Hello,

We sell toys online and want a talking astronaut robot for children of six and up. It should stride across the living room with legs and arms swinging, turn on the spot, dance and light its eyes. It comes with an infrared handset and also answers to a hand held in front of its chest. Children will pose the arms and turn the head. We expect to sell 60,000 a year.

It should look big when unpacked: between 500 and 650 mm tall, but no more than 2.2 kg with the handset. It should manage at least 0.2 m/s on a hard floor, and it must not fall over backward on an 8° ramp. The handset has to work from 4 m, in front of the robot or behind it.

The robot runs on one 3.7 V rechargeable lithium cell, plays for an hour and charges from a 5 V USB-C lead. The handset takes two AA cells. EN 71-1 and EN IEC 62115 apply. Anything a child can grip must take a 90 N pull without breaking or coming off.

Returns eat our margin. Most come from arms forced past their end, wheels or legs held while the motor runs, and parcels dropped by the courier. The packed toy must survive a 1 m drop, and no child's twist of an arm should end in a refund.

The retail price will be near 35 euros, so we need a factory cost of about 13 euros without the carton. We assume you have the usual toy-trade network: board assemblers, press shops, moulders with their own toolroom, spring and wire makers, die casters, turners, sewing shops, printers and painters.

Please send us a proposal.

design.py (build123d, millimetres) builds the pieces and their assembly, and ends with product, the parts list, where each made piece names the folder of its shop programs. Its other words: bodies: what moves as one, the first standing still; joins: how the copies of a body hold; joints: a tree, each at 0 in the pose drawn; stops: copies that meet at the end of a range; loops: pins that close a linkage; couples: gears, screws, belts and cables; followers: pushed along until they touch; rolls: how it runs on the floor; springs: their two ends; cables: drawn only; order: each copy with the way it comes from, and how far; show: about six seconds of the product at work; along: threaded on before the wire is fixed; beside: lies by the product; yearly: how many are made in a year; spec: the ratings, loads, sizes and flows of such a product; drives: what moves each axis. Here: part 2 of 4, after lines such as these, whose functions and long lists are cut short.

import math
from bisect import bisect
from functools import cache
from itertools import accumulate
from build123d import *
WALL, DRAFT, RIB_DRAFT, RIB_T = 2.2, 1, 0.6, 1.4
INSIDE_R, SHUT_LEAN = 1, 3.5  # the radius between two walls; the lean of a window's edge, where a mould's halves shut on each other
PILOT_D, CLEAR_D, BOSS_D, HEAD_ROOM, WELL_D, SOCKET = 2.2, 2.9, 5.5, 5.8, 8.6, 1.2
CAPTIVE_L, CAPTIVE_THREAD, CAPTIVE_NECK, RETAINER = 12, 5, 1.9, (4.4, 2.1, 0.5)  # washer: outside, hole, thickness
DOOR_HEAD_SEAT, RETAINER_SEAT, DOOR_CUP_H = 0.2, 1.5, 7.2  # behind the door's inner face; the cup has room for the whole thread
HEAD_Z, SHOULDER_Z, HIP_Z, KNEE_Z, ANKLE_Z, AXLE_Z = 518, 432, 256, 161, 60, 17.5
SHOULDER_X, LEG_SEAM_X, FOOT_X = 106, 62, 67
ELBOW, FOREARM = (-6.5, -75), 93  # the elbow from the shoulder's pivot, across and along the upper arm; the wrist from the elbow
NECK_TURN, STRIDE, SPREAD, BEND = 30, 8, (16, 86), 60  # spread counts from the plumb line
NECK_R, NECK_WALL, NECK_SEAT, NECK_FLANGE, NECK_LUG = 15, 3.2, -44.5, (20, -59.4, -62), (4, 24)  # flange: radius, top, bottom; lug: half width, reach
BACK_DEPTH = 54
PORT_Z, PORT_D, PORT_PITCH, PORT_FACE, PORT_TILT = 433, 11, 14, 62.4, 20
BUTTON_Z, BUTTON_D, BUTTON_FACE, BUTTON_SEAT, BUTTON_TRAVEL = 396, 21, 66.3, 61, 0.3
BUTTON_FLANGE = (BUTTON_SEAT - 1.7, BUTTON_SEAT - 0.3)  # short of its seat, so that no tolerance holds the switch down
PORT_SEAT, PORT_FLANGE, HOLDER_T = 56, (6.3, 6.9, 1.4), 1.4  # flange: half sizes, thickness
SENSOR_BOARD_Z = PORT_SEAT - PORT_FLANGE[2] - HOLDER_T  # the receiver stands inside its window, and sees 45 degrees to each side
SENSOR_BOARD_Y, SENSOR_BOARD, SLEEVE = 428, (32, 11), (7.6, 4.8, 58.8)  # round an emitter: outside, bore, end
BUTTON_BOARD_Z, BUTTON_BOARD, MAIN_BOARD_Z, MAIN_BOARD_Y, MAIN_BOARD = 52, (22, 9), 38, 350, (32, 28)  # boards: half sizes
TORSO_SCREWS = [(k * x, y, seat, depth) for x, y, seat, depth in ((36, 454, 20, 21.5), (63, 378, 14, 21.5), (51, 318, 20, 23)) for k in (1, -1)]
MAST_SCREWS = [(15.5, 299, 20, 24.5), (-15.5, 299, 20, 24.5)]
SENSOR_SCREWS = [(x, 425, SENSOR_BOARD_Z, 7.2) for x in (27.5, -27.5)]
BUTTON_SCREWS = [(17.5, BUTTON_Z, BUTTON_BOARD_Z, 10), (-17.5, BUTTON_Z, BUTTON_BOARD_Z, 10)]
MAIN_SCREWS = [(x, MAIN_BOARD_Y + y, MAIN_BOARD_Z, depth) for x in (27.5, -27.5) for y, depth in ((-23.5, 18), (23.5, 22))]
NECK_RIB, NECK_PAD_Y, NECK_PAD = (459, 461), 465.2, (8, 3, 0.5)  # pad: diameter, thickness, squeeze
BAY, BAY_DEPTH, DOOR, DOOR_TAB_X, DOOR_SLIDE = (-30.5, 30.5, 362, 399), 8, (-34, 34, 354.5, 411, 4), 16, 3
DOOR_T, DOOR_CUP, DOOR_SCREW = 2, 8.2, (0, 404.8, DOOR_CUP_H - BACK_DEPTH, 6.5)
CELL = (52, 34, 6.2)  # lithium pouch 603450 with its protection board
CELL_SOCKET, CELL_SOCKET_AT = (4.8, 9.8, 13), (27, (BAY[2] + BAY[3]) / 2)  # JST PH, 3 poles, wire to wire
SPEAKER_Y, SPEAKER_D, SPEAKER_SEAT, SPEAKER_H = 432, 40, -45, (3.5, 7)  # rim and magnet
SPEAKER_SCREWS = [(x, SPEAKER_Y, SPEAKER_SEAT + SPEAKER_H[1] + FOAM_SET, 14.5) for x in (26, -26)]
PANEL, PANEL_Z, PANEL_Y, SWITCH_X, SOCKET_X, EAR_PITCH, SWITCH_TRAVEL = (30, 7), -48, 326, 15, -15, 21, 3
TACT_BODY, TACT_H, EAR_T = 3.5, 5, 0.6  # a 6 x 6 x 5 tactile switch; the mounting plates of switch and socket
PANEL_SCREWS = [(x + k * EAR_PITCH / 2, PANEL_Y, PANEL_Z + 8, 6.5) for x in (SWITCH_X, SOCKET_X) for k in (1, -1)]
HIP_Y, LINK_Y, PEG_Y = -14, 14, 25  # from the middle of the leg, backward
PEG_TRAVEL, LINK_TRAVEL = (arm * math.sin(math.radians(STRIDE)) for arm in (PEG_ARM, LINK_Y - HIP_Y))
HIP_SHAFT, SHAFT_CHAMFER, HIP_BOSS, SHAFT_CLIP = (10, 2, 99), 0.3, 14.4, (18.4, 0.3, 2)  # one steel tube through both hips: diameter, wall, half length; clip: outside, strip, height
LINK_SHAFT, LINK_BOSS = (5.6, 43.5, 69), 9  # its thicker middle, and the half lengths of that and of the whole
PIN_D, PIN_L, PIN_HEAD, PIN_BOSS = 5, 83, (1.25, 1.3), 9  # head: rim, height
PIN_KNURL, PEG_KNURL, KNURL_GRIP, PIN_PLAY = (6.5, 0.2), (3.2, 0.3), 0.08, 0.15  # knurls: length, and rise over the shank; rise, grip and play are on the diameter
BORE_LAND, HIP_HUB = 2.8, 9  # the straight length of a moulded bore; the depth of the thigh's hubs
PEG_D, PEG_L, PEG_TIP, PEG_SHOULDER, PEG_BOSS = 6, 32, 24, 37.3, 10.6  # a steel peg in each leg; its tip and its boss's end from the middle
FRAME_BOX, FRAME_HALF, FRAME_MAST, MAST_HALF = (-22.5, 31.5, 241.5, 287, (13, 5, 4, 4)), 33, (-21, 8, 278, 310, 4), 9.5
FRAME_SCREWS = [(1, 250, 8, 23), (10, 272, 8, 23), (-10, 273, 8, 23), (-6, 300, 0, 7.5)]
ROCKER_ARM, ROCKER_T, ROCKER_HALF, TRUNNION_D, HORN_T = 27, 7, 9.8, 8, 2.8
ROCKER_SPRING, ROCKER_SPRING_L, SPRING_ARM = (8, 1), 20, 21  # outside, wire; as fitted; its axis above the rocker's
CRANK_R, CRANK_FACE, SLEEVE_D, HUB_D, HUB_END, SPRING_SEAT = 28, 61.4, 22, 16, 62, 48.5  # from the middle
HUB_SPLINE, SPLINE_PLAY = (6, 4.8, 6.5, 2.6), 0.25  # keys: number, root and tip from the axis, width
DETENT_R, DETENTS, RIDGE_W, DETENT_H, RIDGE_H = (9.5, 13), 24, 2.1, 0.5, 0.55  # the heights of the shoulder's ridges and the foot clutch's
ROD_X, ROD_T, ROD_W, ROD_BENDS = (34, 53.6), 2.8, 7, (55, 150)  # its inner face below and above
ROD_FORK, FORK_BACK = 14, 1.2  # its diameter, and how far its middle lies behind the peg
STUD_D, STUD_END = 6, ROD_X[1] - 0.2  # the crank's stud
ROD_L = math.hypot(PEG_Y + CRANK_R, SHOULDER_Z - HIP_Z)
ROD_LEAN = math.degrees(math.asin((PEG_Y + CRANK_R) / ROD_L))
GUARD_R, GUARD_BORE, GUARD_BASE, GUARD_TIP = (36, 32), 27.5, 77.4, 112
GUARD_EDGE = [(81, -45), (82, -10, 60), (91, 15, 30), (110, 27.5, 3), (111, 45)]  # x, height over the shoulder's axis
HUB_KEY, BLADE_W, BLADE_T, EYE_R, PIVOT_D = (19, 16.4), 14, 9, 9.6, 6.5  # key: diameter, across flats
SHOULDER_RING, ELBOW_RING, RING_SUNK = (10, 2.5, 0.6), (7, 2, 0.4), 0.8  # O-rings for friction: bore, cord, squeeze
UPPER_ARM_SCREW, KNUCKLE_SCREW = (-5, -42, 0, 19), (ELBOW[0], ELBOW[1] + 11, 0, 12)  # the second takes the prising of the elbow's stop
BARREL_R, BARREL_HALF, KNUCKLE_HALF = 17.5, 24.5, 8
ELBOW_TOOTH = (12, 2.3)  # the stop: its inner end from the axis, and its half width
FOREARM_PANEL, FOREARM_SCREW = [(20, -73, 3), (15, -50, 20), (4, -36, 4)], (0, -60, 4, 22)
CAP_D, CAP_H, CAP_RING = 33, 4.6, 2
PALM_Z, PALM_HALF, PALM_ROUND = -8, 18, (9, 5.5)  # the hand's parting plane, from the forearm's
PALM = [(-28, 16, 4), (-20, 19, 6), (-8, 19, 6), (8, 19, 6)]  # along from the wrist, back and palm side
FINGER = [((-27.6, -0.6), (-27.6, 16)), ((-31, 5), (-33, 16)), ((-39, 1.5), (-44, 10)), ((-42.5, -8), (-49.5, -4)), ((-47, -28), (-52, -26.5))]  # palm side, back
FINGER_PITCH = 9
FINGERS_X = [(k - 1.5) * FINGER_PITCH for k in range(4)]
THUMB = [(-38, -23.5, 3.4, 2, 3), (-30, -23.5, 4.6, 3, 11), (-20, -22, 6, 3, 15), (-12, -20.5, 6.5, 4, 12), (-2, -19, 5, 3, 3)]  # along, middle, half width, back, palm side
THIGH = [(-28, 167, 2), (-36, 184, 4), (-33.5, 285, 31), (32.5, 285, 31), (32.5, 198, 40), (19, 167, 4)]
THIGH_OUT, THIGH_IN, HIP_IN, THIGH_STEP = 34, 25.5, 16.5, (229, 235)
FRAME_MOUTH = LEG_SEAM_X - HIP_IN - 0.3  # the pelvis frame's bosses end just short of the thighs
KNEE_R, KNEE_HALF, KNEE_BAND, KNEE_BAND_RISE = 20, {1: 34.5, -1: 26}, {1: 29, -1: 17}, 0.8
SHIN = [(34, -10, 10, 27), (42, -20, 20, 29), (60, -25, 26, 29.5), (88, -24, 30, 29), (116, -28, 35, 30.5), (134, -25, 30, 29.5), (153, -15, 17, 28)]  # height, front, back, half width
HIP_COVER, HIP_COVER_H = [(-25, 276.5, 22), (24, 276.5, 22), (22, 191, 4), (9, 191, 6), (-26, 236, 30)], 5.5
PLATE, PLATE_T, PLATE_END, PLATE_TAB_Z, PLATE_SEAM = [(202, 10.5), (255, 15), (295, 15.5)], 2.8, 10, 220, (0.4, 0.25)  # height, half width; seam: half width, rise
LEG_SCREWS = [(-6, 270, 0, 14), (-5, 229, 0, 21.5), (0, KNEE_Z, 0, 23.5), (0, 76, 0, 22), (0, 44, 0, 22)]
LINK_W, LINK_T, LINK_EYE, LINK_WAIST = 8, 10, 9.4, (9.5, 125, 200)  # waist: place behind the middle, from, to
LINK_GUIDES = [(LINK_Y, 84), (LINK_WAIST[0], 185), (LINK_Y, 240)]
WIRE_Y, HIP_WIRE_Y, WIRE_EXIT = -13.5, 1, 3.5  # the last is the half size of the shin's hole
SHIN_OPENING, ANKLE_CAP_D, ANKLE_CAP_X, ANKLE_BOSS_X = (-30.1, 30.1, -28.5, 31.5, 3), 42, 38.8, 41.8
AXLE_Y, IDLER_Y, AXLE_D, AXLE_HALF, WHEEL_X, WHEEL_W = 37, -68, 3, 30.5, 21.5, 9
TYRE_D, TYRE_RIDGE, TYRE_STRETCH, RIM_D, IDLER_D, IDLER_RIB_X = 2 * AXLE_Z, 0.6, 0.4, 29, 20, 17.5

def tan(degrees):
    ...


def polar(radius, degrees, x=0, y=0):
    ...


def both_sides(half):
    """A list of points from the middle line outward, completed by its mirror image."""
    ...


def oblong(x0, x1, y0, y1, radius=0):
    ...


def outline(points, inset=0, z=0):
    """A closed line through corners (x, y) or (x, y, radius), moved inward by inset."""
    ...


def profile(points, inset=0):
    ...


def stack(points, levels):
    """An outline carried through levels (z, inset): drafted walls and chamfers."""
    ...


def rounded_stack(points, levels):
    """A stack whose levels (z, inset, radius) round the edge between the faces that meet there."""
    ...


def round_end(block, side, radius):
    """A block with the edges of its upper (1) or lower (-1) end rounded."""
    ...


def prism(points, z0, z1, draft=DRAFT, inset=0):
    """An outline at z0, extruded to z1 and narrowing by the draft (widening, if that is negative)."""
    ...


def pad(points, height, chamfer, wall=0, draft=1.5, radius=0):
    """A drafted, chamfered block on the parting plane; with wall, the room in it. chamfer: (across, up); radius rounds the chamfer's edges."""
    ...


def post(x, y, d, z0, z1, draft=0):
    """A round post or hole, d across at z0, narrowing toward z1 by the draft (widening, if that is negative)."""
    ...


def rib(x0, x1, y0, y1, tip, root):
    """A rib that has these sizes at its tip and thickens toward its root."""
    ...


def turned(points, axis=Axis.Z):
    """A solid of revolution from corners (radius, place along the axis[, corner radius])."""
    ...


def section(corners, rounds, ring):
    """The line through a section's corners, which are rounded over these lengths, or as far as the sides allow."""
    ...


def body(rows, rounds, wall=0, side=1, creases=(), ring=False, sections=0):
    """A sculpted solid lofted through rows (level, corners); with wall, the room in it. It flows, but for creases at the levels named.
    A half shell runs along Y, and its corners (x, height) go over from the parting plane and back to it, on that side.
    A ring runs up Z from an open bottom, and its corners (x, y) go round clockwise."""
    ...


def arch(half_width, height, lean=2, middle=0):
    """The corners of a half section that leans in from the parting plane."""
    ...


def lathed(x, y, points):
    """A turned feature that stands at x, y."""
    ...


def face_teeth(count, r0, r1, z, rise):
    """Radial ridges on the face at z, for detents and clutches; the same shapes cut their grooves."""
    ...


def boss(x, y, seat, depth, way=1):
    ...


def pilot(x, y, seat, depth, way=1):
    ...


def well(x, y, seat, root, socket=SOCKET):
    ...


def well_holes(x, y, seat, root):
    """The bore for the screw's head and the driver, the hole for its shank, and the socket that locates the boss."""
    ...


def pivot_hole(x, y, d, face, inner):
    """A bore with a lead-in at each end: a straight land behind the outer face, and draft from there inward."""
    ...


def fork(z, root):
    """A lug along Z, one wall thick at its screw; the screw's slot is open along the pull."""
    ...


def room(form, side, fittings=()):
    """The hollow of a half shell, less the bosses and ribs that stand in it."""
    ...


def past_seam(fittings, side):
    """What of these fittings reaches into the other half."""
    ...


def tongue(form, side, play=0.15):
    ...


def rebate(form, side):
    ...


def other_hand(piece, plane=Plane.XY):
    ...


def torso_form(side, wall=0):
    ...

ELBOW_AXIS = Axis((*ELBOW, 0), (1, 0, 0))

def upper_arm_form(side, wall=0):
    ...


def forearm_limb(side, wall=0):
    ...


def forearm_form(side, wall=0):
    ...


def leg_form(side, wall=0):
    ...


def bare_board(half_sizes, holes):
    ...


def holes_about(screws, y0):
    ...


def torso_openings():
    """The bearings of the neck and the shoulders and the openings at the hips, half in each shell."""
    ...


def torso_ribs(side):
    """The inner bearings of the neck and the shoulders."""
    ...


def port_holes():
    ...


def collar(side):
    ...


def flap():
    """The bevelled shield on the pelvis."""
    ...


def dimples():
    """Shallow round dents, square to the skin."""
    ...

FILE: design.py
def make_torso_front():
    screws = TORSO_SCREWS + MAST_SCREWS + SENSOR_SCREWS + BUTTON_SCREWS + MAIN_SCREWS
    front, _, low, top, _ = FRAME_BOX
    pad_d, pad_t, squeeze = NECK_PAD
    fittings = [*(boss(*s) for s in screws), *torso_ribs(1),
                *(post(k * PORT_PITCH, PORT_Z, PORT_PITCH + 0.4, PORT_SEAT, 68, -DRAFT) for k in (-1, 0, 1)),  # seats of the sensor windows
                post(0, BUTTON_Z, BUTTON_D + 4.5, BUTTON_SEAT, 68, -DRAFT),  # the button's guide
                post(0, NECK_PAD_Y, pad_d, NECK_R + pad_t - squeeze, 45, -DRAFT).cut(post(0, NECK_PAD_Y, pad_d - 3.6, 10, 45, DRAFT)),  # carries the neck's friction pad
                rib(-3.3, 3.3, NECK_RIB[1] - 1, NECK_PAD_Y - 2.6, NECK_R + pad_t, 45),  # ties that boss to the neck's rib
                *(rib(x - RIB_T / 2, x + RIB_T / 2, low + 3, top + 6, -front + 0.1, 46) for x in (24, -24)),  # cradle of the pelvis frame
                *(rib(x - 0.55, x + 0.55, top + 0.2, top + 5.8, 8, 26) for x in (24, -24))]
    with BuildPart() as torso:
        add([*torso_form(1), collar(1), flap()])
        add(room(torso_form, 1, fittings), mode=Mode.SUBTRACT)
        add(tongue(torso_form, 1))
        add(torso_openings() + port_holes() + dimples() + [pilot(*s) for s in screws], mode=Mode.SUBTRACT)
    return torso.part


def torso_wells():
    return [(x, y, seat, -62) for x, y, seat, _ in TORSO_SCREWS] + [(x, y, seat - WALL, -62) for x, y, seat, _ in MAST_SCREWS]


def back_recesses(wall=0):
    """The battery bay and the sunk panel of the switch and the charge socket; with wall, what they take of the room."""
    floor, root = BAY_DEPTH - BACK_DEPTH + wall, WALL - BACK_DEPTH - 0.1
    side, flat = lambda z: -wall - (floor - z) * tan(1.5), INSIDE_R + 0.2
    cove = [(root, side(root), INSIDE_R), (root, side(root) - flat), (-62, side(root) - flat)]  # where the bay's wall meets the back, inside
    bay = rounded_stack(oblong(*BAY, 2), [(floor, flat), (floor, -wall, INSIDE_R + wall), *(cove if wall > INSIDE_R else [(-62, side(-62))])])
    return [bay, door_seat(DOOR_SCREW, -BACK_DEPTH, wall),
            prism(oblong(-PANEL[0], PANEL[0], PANEL_Y - PANEL[1], PANEL_Y + PANEL[1], 3), PANEL_Z + wall, -62, -4, -wall)]


def back_holes():
    """Sound holes, slots for the door's hooks, the seat of the cell's socket, and the mouths of the switch and the USB-C socket."""
    floor, slot, (x, y), (across, along, _) = BAY_DEPTH - BACK_DEPTH, 2.3 + SWITCH_TRAVEL / 2, CELL_SOCKET_AT, CELL_SOCKET
    return [*(post(*polar(r, 360 * k / n, 0, SPEAKER_Y), 2.2, -47, -56) for r, n in ((0, 1), (6.5, 6), (13, 12)) for k in range(n)),
            *hook_slots(DOOR, DOOR_TAB_X, -BACK_DEPTH),
            prism(oblong(x - across / 2, x + across / 2, y - along / 2, y + along / 2), floor + 3, floor - 1, 0, -0.1),
            prism(oblong(SWITCH_X - slot, SWITCH_X + slot, PANEL_Y - 2.2, PANEL_Y + 2.2), PANEL_Z + 3, PANEL_Z - 1, 0),
            prism(oblong(SOCKET_X - 4.7, SOCKET_X + 4.7, PANEL_Y - 1.85, PANEL_Y + 1.85, 1.6), PANEL_Z + 3, PANEL_Z - 1, 0)]


def make_torso_rear():
    wells = [well(*w, SOCKET * (k < len(TORSO_SCREWS))) for k, w in enumerate(torso_wells())]
    screws = SPEAKER_SCREWS + PANEL_SCREWS
    (_, back, low, top, _), side = FRAME_BOX, BAY[0] + INSIDE_R + CELL[0] + 0.3
    stop = NECK_LUG[0] * math.cos(math.radians(NECK_TURN)) + NECK_LUG[1] * math.sin(math.radians(NECK_TURN))
    speaker_ring = lathed(0, SPEAKER_Y, [(SPEAKER_D / 2 - 1.2, -56), (SPEAKER_D / 2 - 1, SPEAKER_SEAT), (SPEAKER_D / 2 + 0.15, SPEAKER_SEAT), (SPEAKER_D / 2 + 0.3, SPEAKER_SEAT + 2.5),
                                         (SPEAKER_D / 2 + 1.3, SPEAKER_SEAT + 2.5), (SPEAKER_D / 2 + 1.5, -56)])
    fittings = [*wells, *torso_ribs(-1), *back_recesses(WALL - 0.4), speaker_ring, *(boss(*s, way=-1) for s in screws),
                post(*DOOR_SCREW[:2], BOSS_D, DOOR_SCREW[2] + DOOR_SCREW[3] + 1.6, -56, -DRAFT),
                *(rib(k * (stop + 0.05), k * (stop + 3), NECK_RIB[0] - 4, NECK_RIB[0] + 1, -16, -50) for k in (1, -1)),  # the neck's stops
                *(rib(x - RIB_T / 2, x + RIB_T / 2, low + 4, top - 4, -back - 0.1, -42) for x in (12, -12)),  # hold the pelvis frame in its cradle
                *(rib(k * (ROD_X[0] + 0.6), k * (ROD_X[0] + 2.2), HIP_Z - 9, HIP_Z + 9, -PEG_Y - FORK_BACK - ROD_FORK / 2 - 0.15, -42) for k in (1, -1))]  # keep the rods' forks on the pegs
    with BuildPart() as torso:
        add([*torso_form(-1), collar(-1)])
        add(room(torso_form, -1, fittings), mode=Mode.SUBTRACT)
        add(rebate(torso_form, -1), mode=Mode.SUBTRACT)
        add(past_seam(wells, -1))
        add([*torso_openings(), *back_recesses(), *back_holes(), *(h for w in torso_wells() for h in well_holes(*w)), *(pilot(*s, way=-1) for s in screws), pilot(*DOOR_SCREW)], mode=Mode.SUBTRACT)
        add([rib(side, side + 1, y, y + 8, 1 - BACK_DEPTH, BAY_DEPTH - BACK_DEPTH + 1) for y in (BAY[2] - 1, BAY[3] - 7)])  # keep the cell off its lead
    return torso.part


def lid(sizes, tabs_x, screw, face):
    """A cell door on the face at this height: two hooks at its lower edge go through the shell, and a sunk, captive screw holds the top."""
    edge, (x, y, seat, _) = sizes[2] + 0.1, screw
    with BuildPart() as door:
        add(pad(oblong(*sizes[:2], edge, *sizes[3:]), -DOOR_T, (0.7, 0.7)).translate((0, 0, face)))
        hook = [(edge, face), (edge + 1.6, face), (edge + 1.5, face + WALL + 1.5), (edge - 2, face + WALL + 1.5), (edge - 2.2, face + WALL + 0.6), (edge, face + WALL + 0.1)]
        add([post(x, y, DOOR_CUP, face, seat, DRAFT), *(Plane.YZ * prism(hook, u - 4, u + 4, 0) for u in (tabs_x, -tabs_x))])
        head = face + DOOR_HEAD_SEAT
        add([post(x, y, HEAD_ROOM - 0.4, head, face - DOOR_T, -DRAFT), post(x, y, CLEAR_D, head, seat), post(x, y, RETAINER[0] - 0.08, face + RETAINER_SEAT, seat, -DRAFT)], mode=Mode.SUBTRACT)
    return door.part


def door_seat(screw, face, wall=0):
    """The hollow in which a door's cup slides; with wall, what it takes of the room."""
    x, y, seat, _ = screw
    r = DOOR_CUP / 2 + 0.2
    return prism(oblong(x - r, x + r, y - r, y + r + DOOR_SLIDE, r), seat + wall, face - 1, -DRAFT, -min(wall, 1.6))


def hook_slots(sizes, tabs_x, face):
    return [prism(oblong(x - 4.2, x + 4.2, sizes[2], sizes[2] + DOOR_SLIDE + 2), face + WALL + 0.1, face - 1, 0) for x in (tabs_x, -tabs_x)]


def make_battery_door():
    return lid(DOOR, DOOR_TAB_X, DOOR_SCREW, -BACK_DEPTH)


def make_sensor_window():
    """A cup whose face leans with the chest; its oblong flange keeps it from turning."""
    across, high, flange = PORT_FLANGE
    face = Plane((0, 0, PORT_FACE - PORT_SEAT + flange), z_dir=(0, tan(PORT_TILT), 1))
    with BuildPart() as window:
        add(prism(both_sides([(across, -high, 1), (across, high - 0.6, 4)]), 0, flange))  # its upper corners clear the chest's slope
        add(post(0, 0, PORT_D, flange, 14, DRAFT).split(face, Keep.BOTTOM))
        add(post(0, 0, PORT_D - 2.6, 0, 14, DRAFT).split(face.offset(-1.6), Keep.BOTTOM), mode=Mode.SUBTRACT)
        add(face * post(0, 0, 7, -0.4, 1, -30), mode=Mode.SUBTRACT)  # the sunk lens
    return window.part


def make_sensor_holder():
    """A black plate that presses the windows into their seat. Its two sleeves and two ribs keep the emitters' light from the receiver."""
    (outside, bore, end), top, high = SLEEVE, SENSOR_BOARD_Z + HOLDER_T, PORT_FLANGE[1] + 0.3
    with BuildPart() as holder:
        add(prism(oblong(-21.7, 21.7, -high, high, 2), SENSOR_BOARD_Z, top))
        add([post(x, 0, outside, top, end, DRAFT) for x in (PORT_PITCH, -PORT_PITCH)])
        add([rib(x - 0.5, x + 0.5, 0.3 - high, high - 0.3, PORT_SEAT - 0.1, top) for x in (PORT_PITCH / 2, -PORT_PITCH / 2)])
        add([post(x, 0, bore, SENSOR_BOARD_Z, end, -DRAFT) for x in (PORT_PITCH, -PORT_PITCH)], mode=Mode.SUBTRACT)
        add(prism(oblong(-5.3, 5.3, -4.9, 4.9, 1), SENSOR_BOARD_Z, top, -DRAFT), mode=Mode.SUBTRACT)  # room for the receiver
    return holder.part


def make_chest_button():
    r, stem = BUTTON_D / 2, BUTTON_BOARD_Z + TACT_H
    with BuildPart() as button:
        with BuildSketch(Plane.XZ):
            add(profile([(0, stem), (1.6, stem), (1.7, BUTTON_FACE - 1.9), (r - 1.8, BUTTON_FACE - 2.2), (r - 1.7, BUTTON_FLANGE[0]), (r + 1.8, BUTTON_FLANGE[0]),
                         (r + 1.8, BUTTON_FLANGE[1]), (r, BUTTON_FLANGE[1]), (r - 0.1, BUTTON_FACE - 0.4, 0.8), (0, BUTTON_FACE)]))
        revolve(axis=Axis.Z)
    return button.part


def make_speaker_clamp():
    """A bar across the speaker's magnet, stiffened by two ribs."""
    x = SPEAKER_SCREWS[0][0]
    with BuildPart() as clamp:
        add(prism(oblong(-x - 4.5, x + 4.5, -5.5, 5.5, 4), 0, 2))
        add([rib(-x, x, y - 0.6, y + 0.6, 5, 2) for y in (4.4, -4.4)])
        with Locations((x, 0), (-x, 0)):
            Cylinder(CLEAR_D / 2, 6, mode=Mode.SUBTRACT)
    return clamp.part


def make_sensor_board():
    return bare_board(SENSOR_BOARD, holes_about(SENSOR_SCREWS, SENSOR_BOARD_Y))


def make_button_board():
    return bare_board(BUTTON_BOARD, holes_about(BUTTON_SCREWS, BUTTON_Z))


def make_main_board():
    return bare_board(MAIN_BOARD, holes_about(MAIN_SCREWS, MAIN_BOARD_Y))


# ================================================================ pelvis frame and the linkage of the arms
def frame_form(side, wall=0):
    box = [(x, y, r) for (x, y, _), r in zip(oblong(*FRAME_BOX[:4]), FRAME_BOX[4])]
    blocks = [prism(box, 0, side * (FRAME_HALF - wall), 0.8, wall * 0.9), prism(oblong(*FRAME_MAST), 0, side * (MAST_HALF - wall), DRAFT, wall * 0.9 + 0.05)]
    return [round_end(block, side, INSIDE_R + WALL - wall) for block in blocks]


def frame_openings(side):
    """The seats of the rocker's trunnions, and the slot in the floor that its forks dip into."""
    half, low = ROCKER_T / 2 + 0.6, FRAME_BOX[2]
    return [Plane.YZ * post(HIP_Z, 0, TRUNNION_D + PIN_PLAY, PEG_Y - 8, PEG_Y + 9), prism(oblong(PEG_Y - half, PEG_Y + half, low - 2, low + 4), 0, side * (FRAME_HALF - WALL), RIB_DRAFT, -0.1)]


def frame_relief(side):
    """The floor falls away along the rocker's slot, so that the slot's edges lean"""
    front, rear, low = PEG_Y - ROCKER_T / 2 - 0.8, FRAME_BOX[1] + 1, FRAME_BOX[2]
    return prism([(front - 3, low - 3), (rear, low - 3), (rear, low + 1.2), (front, low + 0.1)], 0, side * ROD_X[0], -SHUT_LEAN)


def frame_wells():
    return [(x, y, seat, -FRAME_HALF - 1) for x, y, seat, _ in FRAME_SCREWS]


def shaft_seats(side):
    """Each shaft is gripped on one land in each half, behind a wider guide. The hip shaft is a light press, and its clips hold it endwise;
    the link shaft goes in from inside, with its knurl up to a shoulder."""
    inside, (d, shoulder, _) = FRAME_HALF - 5, LINK_SHAFT
    guide = lambda r, land: [(0, inside), (r + 0.75, inside), (r + 0.4, inside + 0.4), (r + 0.27, land - 0.6), (r, land)]
    tube, knurl, tip = (HIP_SHAFT[0] - 0.08) / 2, (d - KNURL_GRIP) / 2, (PIN_D + PIN_PLAY) / 2
    seats = {HIP_Y: [*guide(tube, FRAME_MOUTH - 0.4 - BORE_LAND), (tube, FRAME_MOUTH - 0.4), (tube + 0.4, FRAME_MOUTH), (0, FRAME_MOUTH)],
             LINK_Y: [*guide(knurl, shoulder - BORE_LAND), (knurl, shoulder), (tip, shoulder), (tip, FRAME_MOUTH), (0, FRAME_MOUTH)]}
    return [lathed(y, HIP_Z, [(r, side * z) for r, z in steps]) for y, steps in seats.items()]


def spring_seats(side):
    """Ribs before and behind the rocker's horn: the spring's end lies on the middle ones, and the outer ones centre it."""
    level, end, r = HIP_Z + SPRING_ARM, ROCKER_SPRING_L / 2, ROCKER_SPRING[0] / 2
    rows = [(-1.2, 1.2, end), (r + 0.1, r + 1.3, end - 2), (-r - 1.3, -r - 0.1, end - 2)]
    return [rib(PEG_Y + k * (HORN_T / 2 + 0.6), PEG_Y + k * 5.4, level + low, level + high, side * tip, side * FRAME_HALF) for k in (1, -1) for low, high, tip in rows]


def frame_half(side, fittings):
    travel, ear = PEG_TRAVEL + PEG_D / 2 + 0.02, MAST_SCREWS[0]
    bosses, cheek = ((HIP_Y, HIP_BOSS), (LINK_Y, LINK_BOSS)), PEG_Y - ROCKER_T / 2 - 0.9
    with BuildPart() as half:
        add(frame_form(side))
        add(room(frame_form, side, [*fittings, *spring_seats(side), *(post(x, HIP_Z, d, side * (FRAME_HALF - 5), side * FRAME_HALF, -RIB_DRAFT) for x, d in bosses),
                                    rib(cheek - 2.2, cheek, FRAME_BOX[2], FRAME_BOX[3], 0, side * FRAME_HALF)]), mode=Mode.SUBTRACT)  # carries the rocker's front trunnion
        add([post(x, HIP_Z, d, side * FRAME_MOUTH, side * (FRAME_HALF - WALL + 0.2), -RIB_DRAFT) for x, d in bosses])
        add(prism(oblong(PEG_Y - 6, PEG_Y + 5.5, HIP_Z - 12, HIP_Z + 12, 4), side * (FRAME_HALF - WALL + 0.2), side * (ROD_X[0] - 0.3)))  # a pad round the peg's window
        add(fork(side * ear[0], side * (MAST_HALF - WALL + 0.2)).rotate(Axis.Z, 90).translate((WALL / 2 - ear[2], ear[1], 0)))  # screwed to the torso
        r = PEG_D / 2
        window = prism(oblong(PEG_Y - r - 0.7, PEG_Y + r + 0.3, HIP_Z - travel, HIP_Z + travel, r), side * (FRAME_HALF - WALL - INSIDE_R), side * (FRAME_HALF + 1), 0)  # its ends stop the stride
        add([*frame_openings(side), frame_relief(side), window, *shaft_seats(side)], mode=Mode.SUBTRACT)
    return half.part


def make_left_pelvis_frame():
    with BuildPart() as frame:
        add(frame_half(1, [boss(*s) for s in FRAME_SCREWS]))
        add([pilot(*s) for s in FRAME_SCREWS], mode=Mode.SUBTRACT)
    return frame.part


def make_right_pelvis_frame():
    wells = [well(*w) for w in frame_wells()]
    with BuildPart() as frame:
        add(frame_half(-1, wells))
        add(past_seam(wells, -1))
        add([h for w in frame_wells() for h in well_holes(*w)], mode=Mode.SUBTRACT)
    return frame.part


def make_rocker():
    """Its forks take the pegs of both legs, so that one goes forward as the other goes back. Whichever way it turns,
    one of its horns squeezes the spring against the frame, so that the spring's whole preload holds the legs side by side."""
    jaw, t, root = PEG_D / 2 + 0.16, ROCKER_T / 2, PEG_TIP - 1.2
    nose = [(ROCKER_ARM - 2.2, jaw + 0.9), (ROCKER_ARM, jaw - 0.27, 2), (ROCKER_ARM + 2.2, jaw + 0.9, 1)]
    upper = [(root, jaw + 0.9, 0.8), *nose, (ROCKER_ARM + 1.8, ROCKER_HALF - 1.5, 1.5), (root, ROCKER_HALF, 6)]
    beam = both_sides([*((x, -y, *r) for x, y, *r in upper[::-1]), *upper])
    end, r, nub = ROCKER_SPRING_L / 2, ROCKER_SPRING[0] / 2, ROCKER_SPRING[0] / 2 - ROCKER_SPRING[1] - 0.5
    horn = [(end, -r - 0.4), (end, -nub), (end - 1.6, 1 - nub), (end - 1.6, nub - 1), (end, nub), (end, r + 0.6), (end + 3, r + 0.6, 1.5)]  # with a nub inside the spring's end
    horns = both_sides([*((x, SPRING_ARM + y, *r) for x, y, *r in horn), (end + 8, ROCKER_HALF - 1)])
    with BuildPart() as rocker:
        add([prism(shape, 0, k * z) for shape, z in ((beam, t), (horns, HORN_T / 2)) for k in (1, -1)])
        pocket = [(root + 2.8, jaw + 3.1, 0.4), (root + 2.8, ROCKER_HALF - 2.5, 0.4), (root - 1, ROCKER_HALF - 2.3)]
        pocket = both_sides([*((x, -y, *r) for x, y, *r in pocket[::-1]), (root - 2.4, -jaw - 2.9, 1.2), (root - 2.4, jaw + 2.9, 1.2), *pocket])
        add([prism(pocket, k * 1.3, k * (t + 0.5), -DRAFT) for k in (1, -1)], mode=Mode.SUBTRACT)  # cored to an I-section, out into the jaws
        with BuildSketch(Plane.XZ):
            r = TRUNNION_D / 2
            add(profile([(y, x) for x, y in both_sides([(1, r + 1.05), (t + 0.55, r + 1), (t + 0.55, r), (t + 3, r), (t + 3.4, r - 0.4), (t + 3.4, 1)])]))
        revolve(axis=Axis.Z)
        Cylinder(2, 20, mode=Mode.SUBTRACT)  # a core
    return rocker.part


def rod_line(lift=0):
    """The arm rod seen from the front: (along, outward)."""
    return [(-10, ROD_X[0] + lift), (ROD_BENDS[0], ROD_X[0] + lift), (ROD_BENDS[1], ROD_X[1] + lift), (ROD_L + 10, ROD_X[1] + lift)]


@cache
def make_left_arm_rod():
    """A cranked T-section. Its eye is screwed to the shoulder's crank on the bench, and its fork drops over the leg's peg as the arm is laid in."""
    stations = [(3, ROD_X[0]), *rod_line()[1:3], (ROD_L - 2, ROD_X[1])]
    with BuildPart() as rod:
        add(Solid.make_loft([Wire.make_polygon([(x, y, z + h) for x, h in ((-ROD_W / 2, 0), (ROD_W / 2, 0), (ROD_W / 2 - 0.1, ROD_T), (0.1 - ROD_W / 2, ROD_T))]) for y, z in stations], ruled=True))
        spine = [(7, ROD_X[0], ROD_T + 0.2), (20, ROD_X[0], 6.8), (ROD_BENDS[0], ROD_X[0], 6.8), (ROD_BENDS[1], ROD_X[1], 6.8), (ROD_L - 22, ROD_X[1], ROD_T + 0.2)]
        add(Solid.make_loft([Wire.make_polygon([(-1.2, y, z + 1), (1.2, y, z + 1), (1, y, z + h), (-1, y, z + h)]) for y, z, h in spine], ruled=True))
        add([post(*polar(FORK_BACK, -ROD_LEAN), ROD_FORK, ROD_X[0], ROD_X[0] + ROD_T, DRAFT), post(0, ROD_L, STUD_D + 5, ROD_X[1], ROD_X[1] + ROD_T, DRAFT)])
        r = PEG_D / 2 + 0.1
        mouth = prism([(r, -r, r), (r, r, r), (-3, r), (-8, r + 2), (-8, -r - 2), (-3, -r)], 30, 40, 0).rotate(Axis.Z, -ROD_LEAN)
        add([mouth, post(0, ROD_L, STUD_D + 0.2, 50, 60)], mode=Mode.SUBTRACT)
    return rod.part


def make_right_arm_rod():
    return other_hand(make_left_arm_rod())


def make_crank():
    """Its sleeve runs in the torso, and the grooves in its face take the detent. It has no stop: a forced arm clicks on, and nothing breaks."""
    back, shoulder, disc = CRANK_FACE + 2.8, ROD_X[1] + ROD_T + 0.2, DETENT_R[1] + 3
    with BuildPart() as crank:
        with BuildSketch(Plane.XZ):
            bore, r = HUB_D / 2 + 0.1, SLEEVE_D / 2
            add(profile([(bore + 0.15, CRANK_FACE), (disc + 0.1, CRANK_FACE), (disc, back), (r + 0.05, back), (r - 0.07, GUARD_BASE - 0.4), (r - 0.5, GUARD_BASE),
                         (bore + 0.4, GUARD_BASE), (bore, GUARD_BASE - 0.4)]))
        revolve(axis=Axis.Z)
        add(prism([(-r, -9), (-r, 9), (-CRANK_R - 5.5, 4.5, 5), (-CRANK_R - 5.5, -4.5, 5)], CRANK_FACE, back))
        add(lathed(-CRANK_R, 0, [(0, STUD_END), (STUD_D / 2 - 0.4, STUD_END), (STUD_D / 2, STUD_END + 0.4), (STUD_D / 2, shoulder), (4, shoulder), (4.1, CRANK_FACE), (0, CRANK_FACE)]))
        add(face_teeth(DETENTS, DETENT_R[0] - 0.3, DETENT_R[1] + 0.3, CRANK_FACE, DETENT_H) + [pilot(-CRANK_R, 0, STUD_END, 9)], mode=Mode.SUBTRACT)
    return crank.part


def hub_spline(first_key):
    """The outline of the straight-sided keys between shoulder hub and detent disc."""
    keys, root, tip, width = HUB_SPLINE
    corners = [(root, -width / 2), (tip, -width / 2), (tip, width / 2), (root, width / 2)]
    return [polar(across, angle + 90, *polar(along, angle)) for angle in (first_key + 360 * k / keys for k in range(keys)) for along, across in corners]


def make_detent_disc():
    """Slides in the hub's spline; the spring presses its ridges into the crank's grooves."""
    with BuildPart() as detent:
        add(post(0, 0, 2 * DETENT_R[1] + 0.6, CRANK_FACE, CRANK_FACE - WALL, DRAFT))
        add(prism(hub_spline(90), CRANK_FACE, HUB_END + 6, inset=SPLINE_PLAY / 2))
        add(face_teeth(DETENTS // 3, *DETENT_R, CRANK_FACE, DETENT_H))
        add(post(0, 0, 6.2, 55, 70), mode=Mode.SUBTRACT)
    return detent.part

def make_shoulder_hub():
    """A hollow shaft that is keyed to the guard and ends in the eye on which the arm spreads."""
    key, flange, t, floor = GUARD_BASE + 2, GUARD_BASE + 4, BLADE_T / 2, HUB_END + 8
    with BuildPart() as hub:
        add(turned([(0, HUB_END), (HUB_D / 2 - 0.4, HUB_END), (HUB_D / 2, HUB_END + 0.4), (HUB_D / 2, GUARD_BASE + 0.1), (HUB_KEY[0] / 2, GUARD_BASE + 0.2), (HUB_KEY[0] / 2, key),
                    (13, key + 0.2), (13, flange - 0.2), (0, flange + 0.3)], Axis.X))
        add([prism(oblong(key - 3, key, k * HUB_KEY[1] / 2, k * 15), 0, z, -RIB_DRAFT) for k in (1, -1) for z in (14, -14)], mode=Mode.SUBTRACT)  # flats
        for z in (t, -t):
            add([prism(oblong(flange - 1, SHOULDER_X, -BLADE_W / 2, BLADE_W / 2), 0, z), post(SHOULDER_X, 0, 2 * EYE_R, 0, z, DRAFT)])
        bore, cord, squeeze = SHOULDER_RING
        seat, deep = bore / 2 + cord + 0.4, cord - squeeze + RING_SUNK
        pocket = [(flange + 1.2, -4.5, 1), (SHOULDER_X - EYE_R + 1.6, -4.5, 0.8), (SHOULDER_X - EYE_R - 0.3, 0, 6), (SHOULDER_X - EYE_R + 1.6, 4.5, 0.8), (flange + 1.2, 4.5, 1)]
        for k in (1, -1):  # cored from both sides, so that the O-ring fits either way up
            add([prism(oblong(floor + 2, key - 0.2, -4, 4, 1), k * 1.1, k * 11, -DRAFT), prism(pocket, k * 1.1, k * (t + 0.5), -DRAFT),
                 post(SHOULDER_X, 0, 2 * seat, k * (t - deep), k * t, -4)], mode=Mode.SUBTRACT)
        add([post(SHOULDER_X, 0, PIVOT_D + 0.35, -t, t), Plane.YZ * prism(hub_spline(0), HUB_END, floor, RIB_DRAFT)], mode=Mode.SUBTRACT)
        add(Plane.YZ * post(0, 0, BOSS_D, SPRING_SEAT, floor + 1, -RIB_DRAFT))
        add(Plane.YZ * post(0, 0, PILOT_D + 0.1, SPRING_SEAT, SPRING_SEAT + 9, RIB_DRAFT), mode=Mode.SUBTRACT)  # shorter and wider than in plastic, for zinc
    return hub.part


def guard_edge(wall=0):
    """All that lies outboard of the guard's slanted edge."""
    return Plane.ZY * prism(GUARD_EDGE + [(130, 45), (130, -45)], -50, 50, 0, -wall)


def make_shoulder_guard():
    """A hood that turns with the arm: two walls, cored from the torso's side, that meet at its slanted edge."""
    r0, r1 = GUARD_R
    with BuildPart() as guard:
        with BuildSketch(Plane.XZ):
            add(profile([(0, GUARD_BASE), (r0, GUARD_BASE), (r0 - 0.05, GUARD_BASE + 1.5), (r1 + 0.5, 94, 60), (r1, GUARD_TIP), (GUARD_BORE + 1.3, GUARD_TIP), (GUARD_BORE + 1.05, 92), (GUARD_BORE, GUARD_BASE + 2), (0, GUARD_BASE + 2)]))
        revolve(axis=Axis.Z)
        add(guard_edge(), mode=Mode.SUBTRACT)
        add(turned([(GUARD_BORE + 1.8, GUARD_BASE), (r0 - 2, GUARD_BASE), (GUARD_BORE + 3.7, 92), (GUARD_BORE + 2.6, 92)]).cut(guard_edge(1.8)), mode=Mode.SUBTRACT)
        add(post(0, 0, HUB_KEY[0] + 0.2, 70, 85) & prism(oblong(-12, 12, -HUB_KEY[1] / 2 - 0.1, HUB_KEY[1] / 2 + 0.1), 70, 85, 0), mode=Mode.SUBTRACT)
    return guard.part


# ================================================================ arms
PIVOT_FLOOR, ELBOW_FLOOR = RING_SUNK - BLADE_T / 2, 0.6 - KNUCKLE_HALF - ELBOW_RING[1] + ELBOW_RING[2]  # where the two pivot screws seat


def upper_arm_openings():
    """Room for the forearm's cheeks; the slot for the hub's blade, whose ends stop the spread; the elbow's bore and stop notch."""
    half, (first, last) = BLADE_W / 2 + 0.02 + BLADE_T / 2 * (tan(SHUT_LEAN) - tan(DRAFT)), (180 - a for a in SPREAD)
    low, high = polar(half, first + 90), polar(half, last - 90)
    slot = [polar(12, first, *low), polar(34, first, *low), polar(44, (first + last) / 2), polar(34, last, *high), polar(12, last, *high)]
    cheeks = [turned([(0, k * (KNUCKLE_HALF - 0.8)), (BARREL_R - 0.5, k * (KNUCKLE_HALF - 0.05)), (BARREL_R + 0.5, k * (KNUCKLE_HALF + 0.1)), (BARREL_R + 0.5, k * 34), (0, k * 34)], ELBOW_AXIS) for k in (1, -1)]
    start, flank = ELBOW_TOOTH[0] - 0.5, polar(ELBOW_TOOTH[1] + 0.02, BEND / 2, 0, ELBOW[1])
    inner, outer = (polar(along, BEND / 2 - 90, *flank) for along in (start, BARREL_R + 6))
    notch = both_sides([(0, inner[1] + 0.3), inner, outer])
    return [*cheeks, *(prism(slot, 0, k * (BLADE_T / 2 + 0.4), SHUT_LEAN) for k in (1, -1)), Plane.YZ * post(ELBOW[1], 0, PIVOT_D + 0.6, -20, 10), Plane.ZY * prism(notch, -10, 20, 0)]


def above_knuckle(bands, gap):
    """The knuckle's thin walls butt without a tongue."""
    return [band & prism(oblong(-40, 40, ELBOW[1] + BARREL_R + gap, 40), -5, 5, 0) for band in bands]


def knuckle_webs(side):
    """The knuckle's side walls go on up the arm, so that a pull on the hand cannot bend its halves apart."""
    x, y = ELBOW
    return [rib(x + k * (KNUCKLE_HALF - 1.8), x + k * (KNUCKLE_HALF + 0.2), y + 6, UPPER_ARM_SCREW[1] - 6, 0, side * 30) for k in (1, -1)]


def pivot_boss(tip, thrust, root, reach):
    """The pivot of a friction joint, with four ribs that the eye bears on."""
    return [post(0, 0, PIVOT_D, tip, root, -RIB_DRAFT), rib(-reach, reach, -0.7, 0.7, thrust, root), rib(-0.7, 0.7, -reach, reach, thrust, root)]


def pivot_bore(floor):
    return post(0, 0, 9.5, floor - WALL, -32, -DRAFT)


@cache
def make_left_upper_arm_front():
    fittings = [*pivot_boss(PIVOT_FLOOR, BLADE_T / 2, 30, EYE_R), boss(*UPPER_ARM_SCREW), boss(*KNUCKLE_SCREW)]
    with BuildPart() as arm:
        add(upper_arm_form(1))
        add(room(upper_arm_form, 1, fittings + knuckle_webs(1)), mode=Mode.SUBTRACT)
        add(above_knuckle(tongue(upper_arm_form, 1, 0.1), 2.3) + past_seam(fittings, 1))
        add([*upper_arm_openings(), pilot(*UPPER_ARM_SCREW), pilot(*KNUCKLE_SCREW), pilot(0, 0, PIVOT_FLOOR, 23.5)], mode=Mode.SUBTRACT)
    return arm.part


def upper_arm_wells():
    return [(*screw[:3], -32) for screw in (UPPER_ARM_SCREW, KNUCKLE_SCREW)]


@cache
def make_left_upper_arm_rear():
    fittings = [post(0, 0, 15.2, PIVOT_FLOOR, -32, -DRAFT), *(well(*w) for w in upper_arm_wells())]
    with BuildPart() as arm:
        add(upper_arm_form(-1))
        add(room(upper_arm_form, -1, fittings + knuckle_webs(-1)), mode=Mode.SUBTRACT)
        add(above_knuckle(rebate(upper_arm_form, -1), 2), mode=Mode.SUBTRACT)
        add(past_seam(fittings, -1))
        add(upper_arm_openings() + [h for w in upper_arm_wells() for h in well_holes(*w)] + [pivot_bore(PIVOT_FLOOR), post(0, 0, CLEAR_D, 0, -8)], mode=Mode.SUBTRACT)
    return arm.part


def make_right_upper_arm_front():
    return other_hand(make_left_upper_arm_front(), Plane.YZ)


def make_right_upper_arm_rear():
    return other_hand(make_left_upper_arm_rear(), Plane.YZ)


def forearm_openings():
    """Room for the upper arm's knuckle between the cheeks, and the wrist."""
    back, palm = PALM[-1][1:]
    half = [(PALM_HALF - 0.6, PALM_Z + back, PALM_ROUND[0]), (PALM_HALF + 0.45, 0), (PALM_HALF - 0.35, PALM_Z - palm, PALM_ROUND[1])]
    shape = both_sides(half)
    return [*(post(0, 0, 2 * (BARREL_R + 0.3 + KNUCKLE_HALF * tan(SHUT_LEAN)), 0, k * (KNUCKLE_HALF + 0.3), SHUT_LEAN) for k in (1, -1)), Plane.XZ * prism(shape, FOREARM - 4, FOREARM + 3, 0, -0.2)]


def cap_ring(x, y, face, side, d=CAP_D):
    """The ring that a cap is cemented on."""
    r = d / 2 - 1.55
    return lathed(x, y, [(r - 1.3, face - side * 0.5), (r, face - side * 0.5), (r, face + side * (CAP_RING - 0.4)), (r - 0.3, face + side * CAP_RING), (r - 1.2, face + side * CAP_RING)])


def forearm_half(side, fittings):
    stop = -FOREARM + PALM[-1][0] + 0.3  # the hand's stub ends against these ribs
    start, width = ELBOW_TOOTH[0], ELBOW_TOOTH[1] - KNUCKLE_HALF * tan(RIB_DRAFT)
    tooth = rib(start, BARREL_R + 4.6, -width, width, 0, side * 30).rotate(Axis.Z, BEND / 2 - 90)  # stops the elbow in the knuckle's notch
    bulkhead = rib(-25, 25, -BARREL_R - 2.9, -BARREL_R - 1, 0, side * 30)  # carries the tooth
    with BuildPart() as half:
        add(forearm_form(side))
        add(forearm_limb(side).translate((0, 0, side * 0.9)) & prism(both_sides(FOREARM_PANEL), side * 15, side * 35))
        add(room(forearm_form, side, [*fittings, tooth, bulkhead, *(rib(k * 12, k * 25, stop, stop + RIB_T, 0, side * 30) for k in (1, -1))]), mode=Mode.SUBTRACT)
        add(tongue(forearm_form, side) if side > 0 else rebate(forearm_form, side), mode=Mode.ADD if side > 0 else Mode.SUBTRACT)
        add(cap_ring(0, 0, side * BARREL_HALF, side))
        add([opening.cut(tooth) for opening in forearm_openings()], mode=Mode.SUBTRACT)
    return half.part


@cache
def make_left_forearm_outer():
    with BuildPart() as arm:
        add(forearm_half(1, [boss(*FOREARM_SCREW)]))
        add(pivot_boss(ELBOW_FLOOR, KNUCKLE_HALF - 0.45, BARREL_HALF - 1, 7.5))
        add([pilot(*FOREARM_SCREW), pilot(0, 0, ELBOW_FLOOR, 22), post(0, 0, 3.6, BARREL_HALF, BARREL_HALF - 9.5, DRAFT)], mode=Mode.SUBTRACT)
    return arm.part


@cache
def make_left_forearm_inner():
    screw = (*FOREARM_SCREW[:3], -34)
    with BuildPart() as arm:
        add(forearm_half(-1, [well(*screw), post(0, 0, 13.5, ELBOW_FLOOR, -32, -DRAFT)]))
        add(past_seam([well(*screw)], -1))
        add(well_holes(*screw) + [pivot_bore(ELBOW_FLOOR), post(0, 0, CLEAR_D, 0, -14)], mode=Mode.SUBTRACT)
    return arm.part


def make_right_forearm_outer():
    return other_hand(make_left_forearm_outer())


def make_right_forearm_inner():
    return other_hand(make_left_forearm_inner())


def finger(x, channel=False):
    """A curled finger, or the channel that cores it from the palm's side: it starts behind the knuckle's wall, and runs out at the tip."""
    wires, shifts = [], [(0, -0.8, 0), *[(0, 0, 0)] * (len(FINGER) - 2), (0, 0, -0.8)]
    for (palm, back), shift in zip(FINGER, map(Vector, shifts)):
        low, high = Vector(x, *palm), Vector(x, *back)
        half, up = FINGER_PITCH / 2 - 0.55, (high - low).normalized()
        if channel:
            low, high, half = low - up * 0.5 + shift, high - up * 2.2 + shift * 1.3, half - 1.6
        side = lambda w: Vector(w, 0, 0)
        wires.append(section([low - side(half), high - side(half - 0.9), high + side(half - 0.9), low + side(half)], (0, 0.7, 0.7, 0) if channel else (0, 2, 2, 0), False).close())
    return Solid.make_loft(wires, ruled=True)


def palm_core():
    """The slide that hollows the palm from the wrist."""
    (end, *tip), (knuckles, back, palm) = PALM[:2]
    shape = lambda up, down: [(2 - PALM_HALF, 1.9 - down, 3.5), (PALM_HALF - 2, 1.9 - down, 3.5), (PALM_HALF - 2.6, up - 1.9, 7), (2.6 - PALM_HALF, up - 1.9, 7)]
    return Plane.XZ * Solid.make_loft([outline(shape(back, palm), -0.2, -PALM[-1][0] - 14), outline(shape(back, palm), 0.4, -knuckles), outline(shape(*tip), 0.5, -end - 1.8)], ruled=True)


def thumb_pocket():
    return prism([(-24.6, -35.5, 0.9), (-22.4, -35.5, 0.9), (-19.3, -22, 2), (-18, -12, 2), (-18, -4, 0.9), (-21.6, -4, 1.2), (-25.4, -20, 2)], 1, -18, -1.5)


@cache
def make_left_hand():
    """A hollow palm with a thumb and four curled fingers; two tabs on its stub hook behind the forearm's end wall."""
    start, back, palm = PALM[-1]
    with BuildPart() as hand:
        add([body([(y, arch(PALM_HALF, high[k], 1.8)) for y, *high in PALM], (PALM_ROUND[k],) * 2, side=side) for k, side in enumerate((1, -1))])
        add(Plane.XZ * body([(-y, arch(w, up, 3, x) + arch(w, -down, -3, x)[2:0:-1]) for y, x, w, up, down in THUMB[::-1]], (0, 2.5, 2.5, 0, 2.5, 2.5), ring=True))
        add([finger(x) for x in FINGERS_X])
        add([rib(-7, 7, WALL + 0.35, WALL + 3, back + 2.2, back - 1), rib(-7, 7, WALL + 0.35, WALL + 3, -palm - 2, 1 - palm)])
        add([palm_core(), thumb_pocket(), *(finger(x, True) for x in FINGERS_X)], mode=Mode.SUBTRACT)
    return hand.part


def make_right_hand():
    return other_hand(make_left_hand())


def joint_cap(d, h):
    """A silver cap with a bevelled rim, a flat ring and a sunk, domed middle."""
    r = d / 2
    with BuildPart() as cap:
        with BuildSketch(Plane.XZ):
            add(profile([(r - 1.2, 0), (r, 0), (r - 0.1, h - 2.2, 1), (r - 3.2, h, 1), (0.55 * r, h), (0.5 * r, h - 0.8), (0.42 * r, h - 0.3, 2), (0, h),
                         (0, h - 1.7), (0.5 * r, h - 2.1), (r - 3.6, h - 1.7), (r - 1.5 - 0.012 * h, h - 2.5, INSIDE_R), (r - 1.48, 0.3)]))
        revolve(axis=Axis.Z)
    return cap.part


def make_joint_cap():
    return joint_cap(CAP_D, CAP_H)


def make_ankle_cap():
    return joint_cap(ANKLE_CAP_D, 7)


# ================================================================ legs
def plate_tab_places():
    """The two places on the thigh's seam that hold the plate, with Y pointing out of the leg."""
    (x0, y0, _), (x1, y1, _) = THIGH[1:3]
    return [Location((x0 + (x1 - x0) * (PLATE_TAB_Z - y0) / (y1 - y0), PLATE_TAB_Z, 0), (0, 0, 90 - math.degrees(math.atan2(x1 - x0, y1 - y0)))), Location((-0.5, y1, 0))]


def leg_openings(side):
    """Notches for the thigh plate's tabs, and the way out for the motor's lead."""
    notches = [place * prism(oblong(-3.1, 3.1, -WALL - 1, 2), -1.9, 1.9, 0) for place in plate_tab_places()]
    mouth = both_sides([(WIRE_EXIT, side * WIRE_EXIT, 1.5), (WIRE_EXIT * (1 + 2 * tan(SHUT_LEAN)), -side * WIRE_EXIT)])
    return [*notches, Pos(WIRE_Y, 0) * Plane.XZ.location * prism(mouth, -30, -44, 0)]


def link_slot(z):
    """The link's pins are fixed in the pelvis and the boot, and swing in such a slot; its ends back up the stride's stop."""
    r = PIN_D / 2
    return prism(oblong(LINK_Y - r - 0.55, LINK_Y + r + 0.25, z - LINK_TRAVEL - r - 0.2, z + LINK_TRAVEL + r + 0.2, r), -40, 40, 0)


def link_cradle(side):
    """Notched ribs guide the link and keep it from buckling. Until it is pinned, its lower eye stands on a ledge, in line with the end of the slot."""
    half, ledge, ribs = LINK_W / 2, ANKLE_Z - LINK_TRAVEL - LINK_EYE / 2 - 0.2, []
    for y, z in LINK_GUIDES:
        notch = stack(oblong(y - half - 0.55, y + half + 0.25, z - 3, z + 3), [(0, -0.9), (side * 1, -0.1), (side * (LINK_T / 2 + 0.3), 0)])
        ribs.append(rib(y - half - 4, y + half + 4, z - RIB_T / 2, z + RIB_T / 2, 0, side * 40).cut(notch))
    return [*ribs, rib(LINK_Y - half, LINK_Y + half, ledge - RIB_T, ledge, 0, side * 40)]


def leg_half(side, fittings):
    hip, ankle = THIGH_OUT if side > 0 else HIP_IN, SHIN[2][3] + side * (FOOT_X - LEG_SEAM_X)  # the faces where the pivots come out
    hub_end = side * (hip - HIP_HUB)
    hubs = [post(HIP_Y, HIP_Z, HIP_BOSS, hub_end, side * 40, -RIB_DRAFT), post(HIP_Y, ANKLE_Z, PIN_BOSS, 0, side * 40, -RIB_DRAFT)]
    band = lathed(0, KNEE_Z, [(0, 0), (KNEE_R + KNEE_BAND_RISE, 0), (KNEE_R + KNEE_BAND_RISE - KNEE_BAND[side] / KNEE_HALF[side], side * KNEE_BAND[side]), (0, side * KNEE_BAND[side])])
    with BuildPart() as half:
        add([*leg_form(side), band])
        add(room(leg_form, side, [*fittings, *hubs, *link_cradle(side)]), mode=Mode.SUBTRACT)
        add(tongue(leg_form, side) if side < 0 else rebate(leg_form, side), mode=Mode.ADD if side < 0 else Mode.SUBTRACT)
        add(cap_ring(0, KNEE_Z, side * KNEE_HALF[side], side))
        bores = [pivot_hole(HIP_Y, HIP_Z, HIP_SHAFT[0] + PIN_PLAY, side * hip, hub_end), pivot_hole(HIP_Y, ANKLE_Z, PIN_D + PIN_PLAY, side * ankle, 0)]
        add([*leg_openings(side), link_slot(ANKLE_Z), *bores], mode=Mode.SUBTRACT)
    return half.part


def leg_wells():
    return [(x, y, seat, 40) for x, y, seat, _ in LEG_SCREWS]


@cache
def make_left_leg_outer():
    wells = [well(*w) for w in leg_wells()]
    with BuildPart() as leg:
        add(leg_half(1, wells))
        add(past_seam(wells, 1))
        add([h for w in leg_wells() for h in well_holes(*w)], mode=Mode.SUBTRACT)
    return leg.part


@cache
def make_left_leg_inner():
    head, shoulder, r = PEG_TIP + PEG_L - LEG_SEAM_X, PEG_SHOULDER - LEG_SEAM_X, (PEG_D + PEG_KNURL[1] - KNURL_GRIP) / 2
    seat = [post(PEG_Y, HIP_Z, PEG_BOSS, head, -HIP_IN, -RIB_DRAFT), rib(PEG_Y, PEG_Y + 10, HIP_Z - 3.6, HIP_Z + 3.6, head, -HIP_IN),  # the peg's boss, tied to the thigh's back
            rib(PEG_Y - 3.6, PEG_Y - 2, LINK_GUIDES[-1][1], HIP_Z + 20, head - 0.5, -HIP_IN)]  # and braced along its load
    shank = PEG_D / 2 - 0.01  # tight on the peg's shank at the boss's end, and on its knurl at the head
    bore = [(0, shoulder), (shank, shoulder), (shank, shoulder + BORE_LAND), (r, head - PEG_KNURL[0]), (r, head - 0.4), (r + 0.4, head), (0, head)]
    with BuildPart() as leg:
        add(leg_half(-1, [*(boss(*s, way=-1) for s in LEG_SCREWS), *seat]))
        add(post(PEG_Y, HIP_Z, PEG_BOSS, shoulder, 1 - HIP_IN, -RIB_DRAFT))
        add([pilot(*s, way=-1) for s in LEG_SCREWS] + [lathed(PEG_Y, HIP_Z, bore), link_slot(HIP_Z), post(HIP_WIRE_Y, HIP_Z, 8, 0, -20)], mode=Mode.SUBTRACT)
    return leg.part


def make_right_leg_outer():
    return other_hand(make_left_leg_outer())


def make_right_leg_inner():
    return other_hand(make_left_leg_inner())


@cache
def make_left_hip_cover():
    """The raised panel on the thigh; it hides the hip shaft's clip, and its pegs go into the two screw wells."""
    with BuildPart() as cover:
        add(pad(HIP_COVER, HIP_COVER_H, (3, 3.2)))
        add(pad(HIP_COVER, HIP_COVER_H, (3, 3.2), 1.8, radius=INSIDE_R), mode=Mode.SUBTRACT)
        mouth = HEAD_ROOM / 2 + (THIGH_OUT - WALL - 4) * tan(RIB_DRAFT) - 0.04
        add([lathed(x, y, [(1.7, HIP_COVER_H - 1), (mouth + 0.1, HIP_COVER_H - 1), (mouth, -3.6), (mouth - 0.4, -4), (1.8, -4)]) for x, y, *_ in LEG_SCREWS[:2]])
    return cover.part


def make_right_hip_cover():
    return other_hand(make_left_hip_cover())


def make_thigh_plate():
    """A tapered silver band over the hip, parted along its middle; two T-shaped tabs are trapped in the leg's seam."""
    low, (seam, rise) = PLATE[0][0], PLATE_SEAM
    with BuildPart() as plate:
        add(stack(THIGH, both_sides([(0, -PLATE_T - rise), (seam, -PLATE_T), (17, 0.6 - PLATE_T)])))
        add(stack(THIGH, [(-18, -0.3), (0, -0.05), (18, -0.3)]), mode=Mode.SUBTRACT)
        shape = both_sides([(0, low - 0.2), *((w, y) for y, w in PLATE)])
        add(Plane.ZY * stack(shape, [(-PLATE_END - 1, 0), (34.5, 0), (39, 2)]), mode=Mode.INTERSECT)
        add([prism(oblong(PLATE_END, 20, 280, 290), 0, z, -DRAFT) for z in (17, -17)], mode=Mode.SUBTRACT)  # draft on its rear end
        tab = both_sides([(3, 1), (3, -WALL - 0.15), (5.5, -WALL - 0.5), (5.5, -WALL - 2.2)])
        add([place * prism(tab, -1.75, 1.75, 0) for place in plate_tab_places()])
    return plate.part


def make_leg_link():
    """The parallelogram's second bar: a channel, bent forward to pass through the knee. Its eyes have a lead-in on each side."""
    waist, low, high = LINK_WAIST
    line = [(LINK_Y, ANKLE_Z), (LINK_Y, ANKLE_Z + 35), (waist, low), (waist, high), (LINK_Y, HIP_Z - 40), (LINK_Y, HIP_Z)]
    bar = lambda half, ends: [(x - half, y) for x, y in ends] + [(x + half, y) for x, y in ends[::-1]]
    with BuildPart() as link:
        add(prism(bar(LINK_W / 2, line), -LINK_T / 2, LINK_T / 2))
        channel = prism(bar(LINK_W / 2 - 1.6, [(LINK_Y, ANKLE_Z + 4), *line[1:-1], (LINK_Y, HIP_Z - 4)]), -LINK_T / 2, LINK_T / 2 - 2)
        add(round_end(channel, 1, INSIDE_R), mode=Mode.SUBTRACT)
        add([post(LINK_Y, z, LINK_EYE, -LINK_T / 2, LINK_T / 2, DRAFT) for z in (ANKLE_Z, HIP_Z)])
        r, t = (PIN_D + PIN_PLAY) / 2, LINK_T / 2
        add([lathed(LINK_Y, z, [(y, x) for x, y in both_sides([(BORE_LAND / 2, r), (t - 1.2, r + 0.03), (t, r + 0.8), (t, 0)])]) for z in (ANKLE_Z, HIP_Z)], mode=Mode.SUBTRACT)
    return link.part


def pin_profile(length, d, knurl):
    """(radius, z) of a headed pin whose head stands on z = 0. The knurl lies under the head, so that it passes no bore but its own."""
    # pins and axles are drawn smooth where they are knurled
    r, band, crest, (rim, h) = d / 2, knurl[0], (d + knurl[1]) / 2, PIN_HEAD
    return [(0, -length), (r - 0.6, -length), (r, 0.8 - length), (r, -band - 0.3), (crest, -band), (crest, 0), (r + rim, 0), (r + rim, h - 0.4), (r + rim - 0.4, h), (0, h)]


def headed(points):
    with BuildPart() as pin:
        with BuildSketch(Plane.XZ):
            add(profile(points))
        revolve(axis=Axis.Z)
    return pin.part


def make_leg_pin():
    """Goes through both cheeks of a boot; the ankle cap is its backstop."""
    return headed(pin_profile(PIN_L, PIN_D, PIN_KNURL))


def make_leg_peg():
    """Works the rocker and the arm rod, and stops the stride."""
    return headed(pin_profile(PEG_L, PEG_D, PEG_KNURL))


def link_shaft_profile():
    (d, shoulder, half), r = LINK_SHAFT, PIN_D / 2
    return [(radius, z) for z, radius in both_sides([(shoulder, d / 2), (shoulder, r), (half - 0.8, r), (half, r - 0.6), (half, 0)])]


def make_link_shaft():
    """Runs through the pelvis frame, and carries a link on each end."""
    return headed(link_shaft_profile())


def make_hip_shaft():
    """A drawn steel tube through both thighs and the pelvis frame."""
    d, wall, half = HIP_SHAFT
    with BuildPart() as shaft:
        with BuildSketch():
            Circle(d / 2)
            Circle(d / 2 - wall, mode=Mode.SUBTRACT)
        extrude(amount=half, both=True)
        chamfer(shaft.edges().filter_by(GeomType.CIRCLE).group_by(SortBy.RADIUS)[-1], SHAFT_CHAMFER)
    return shaft.part


def make_shaft_clip():
    """A push-on fixing washer: six teeth lean outward and bite on the shaft."""
    (outside, strip, high), r = SHAFT_CLIP, HIP_SHAFT[0] / 2 - 0.04
    rim = outside / 2 - 1.8
    with BuildPart() as clip:
        with BuildSketch(Plane.XZ):
            add(profile([(r, high), (r, high - strip), (rim, 0), (outside / 2, 0), (outside / 2, strip), (rim, strip)]))
        revolve(axis=Axis.Z)
        with PolarLocations(r, 6):
            Box(2 * (rim - r), 0.8, 4 * high, mode=Mode.SUBTRACT)
    return clip.part


# ================================================================ feet
def idler_bore():
    return Plane.YZ * post(IDLER_Y, IDLER_D / 2, AXLE_D + 0.2, -IDLER_RIB_X - 1, IDLER_RIB_X + 1)


def idler_ribs(root):
    return [rib(k * (IDLER_RIB_X - 2.2), k * IDLER_RIB_X, IDLER_Y - 5, IDLER_Y + 5, IDLER_D / 2, root) for k in (1, -1)]


def shin_opening():
    return prism(oblong(*SHIN_OPENING), 60, 90, -RIB_DRAFT)
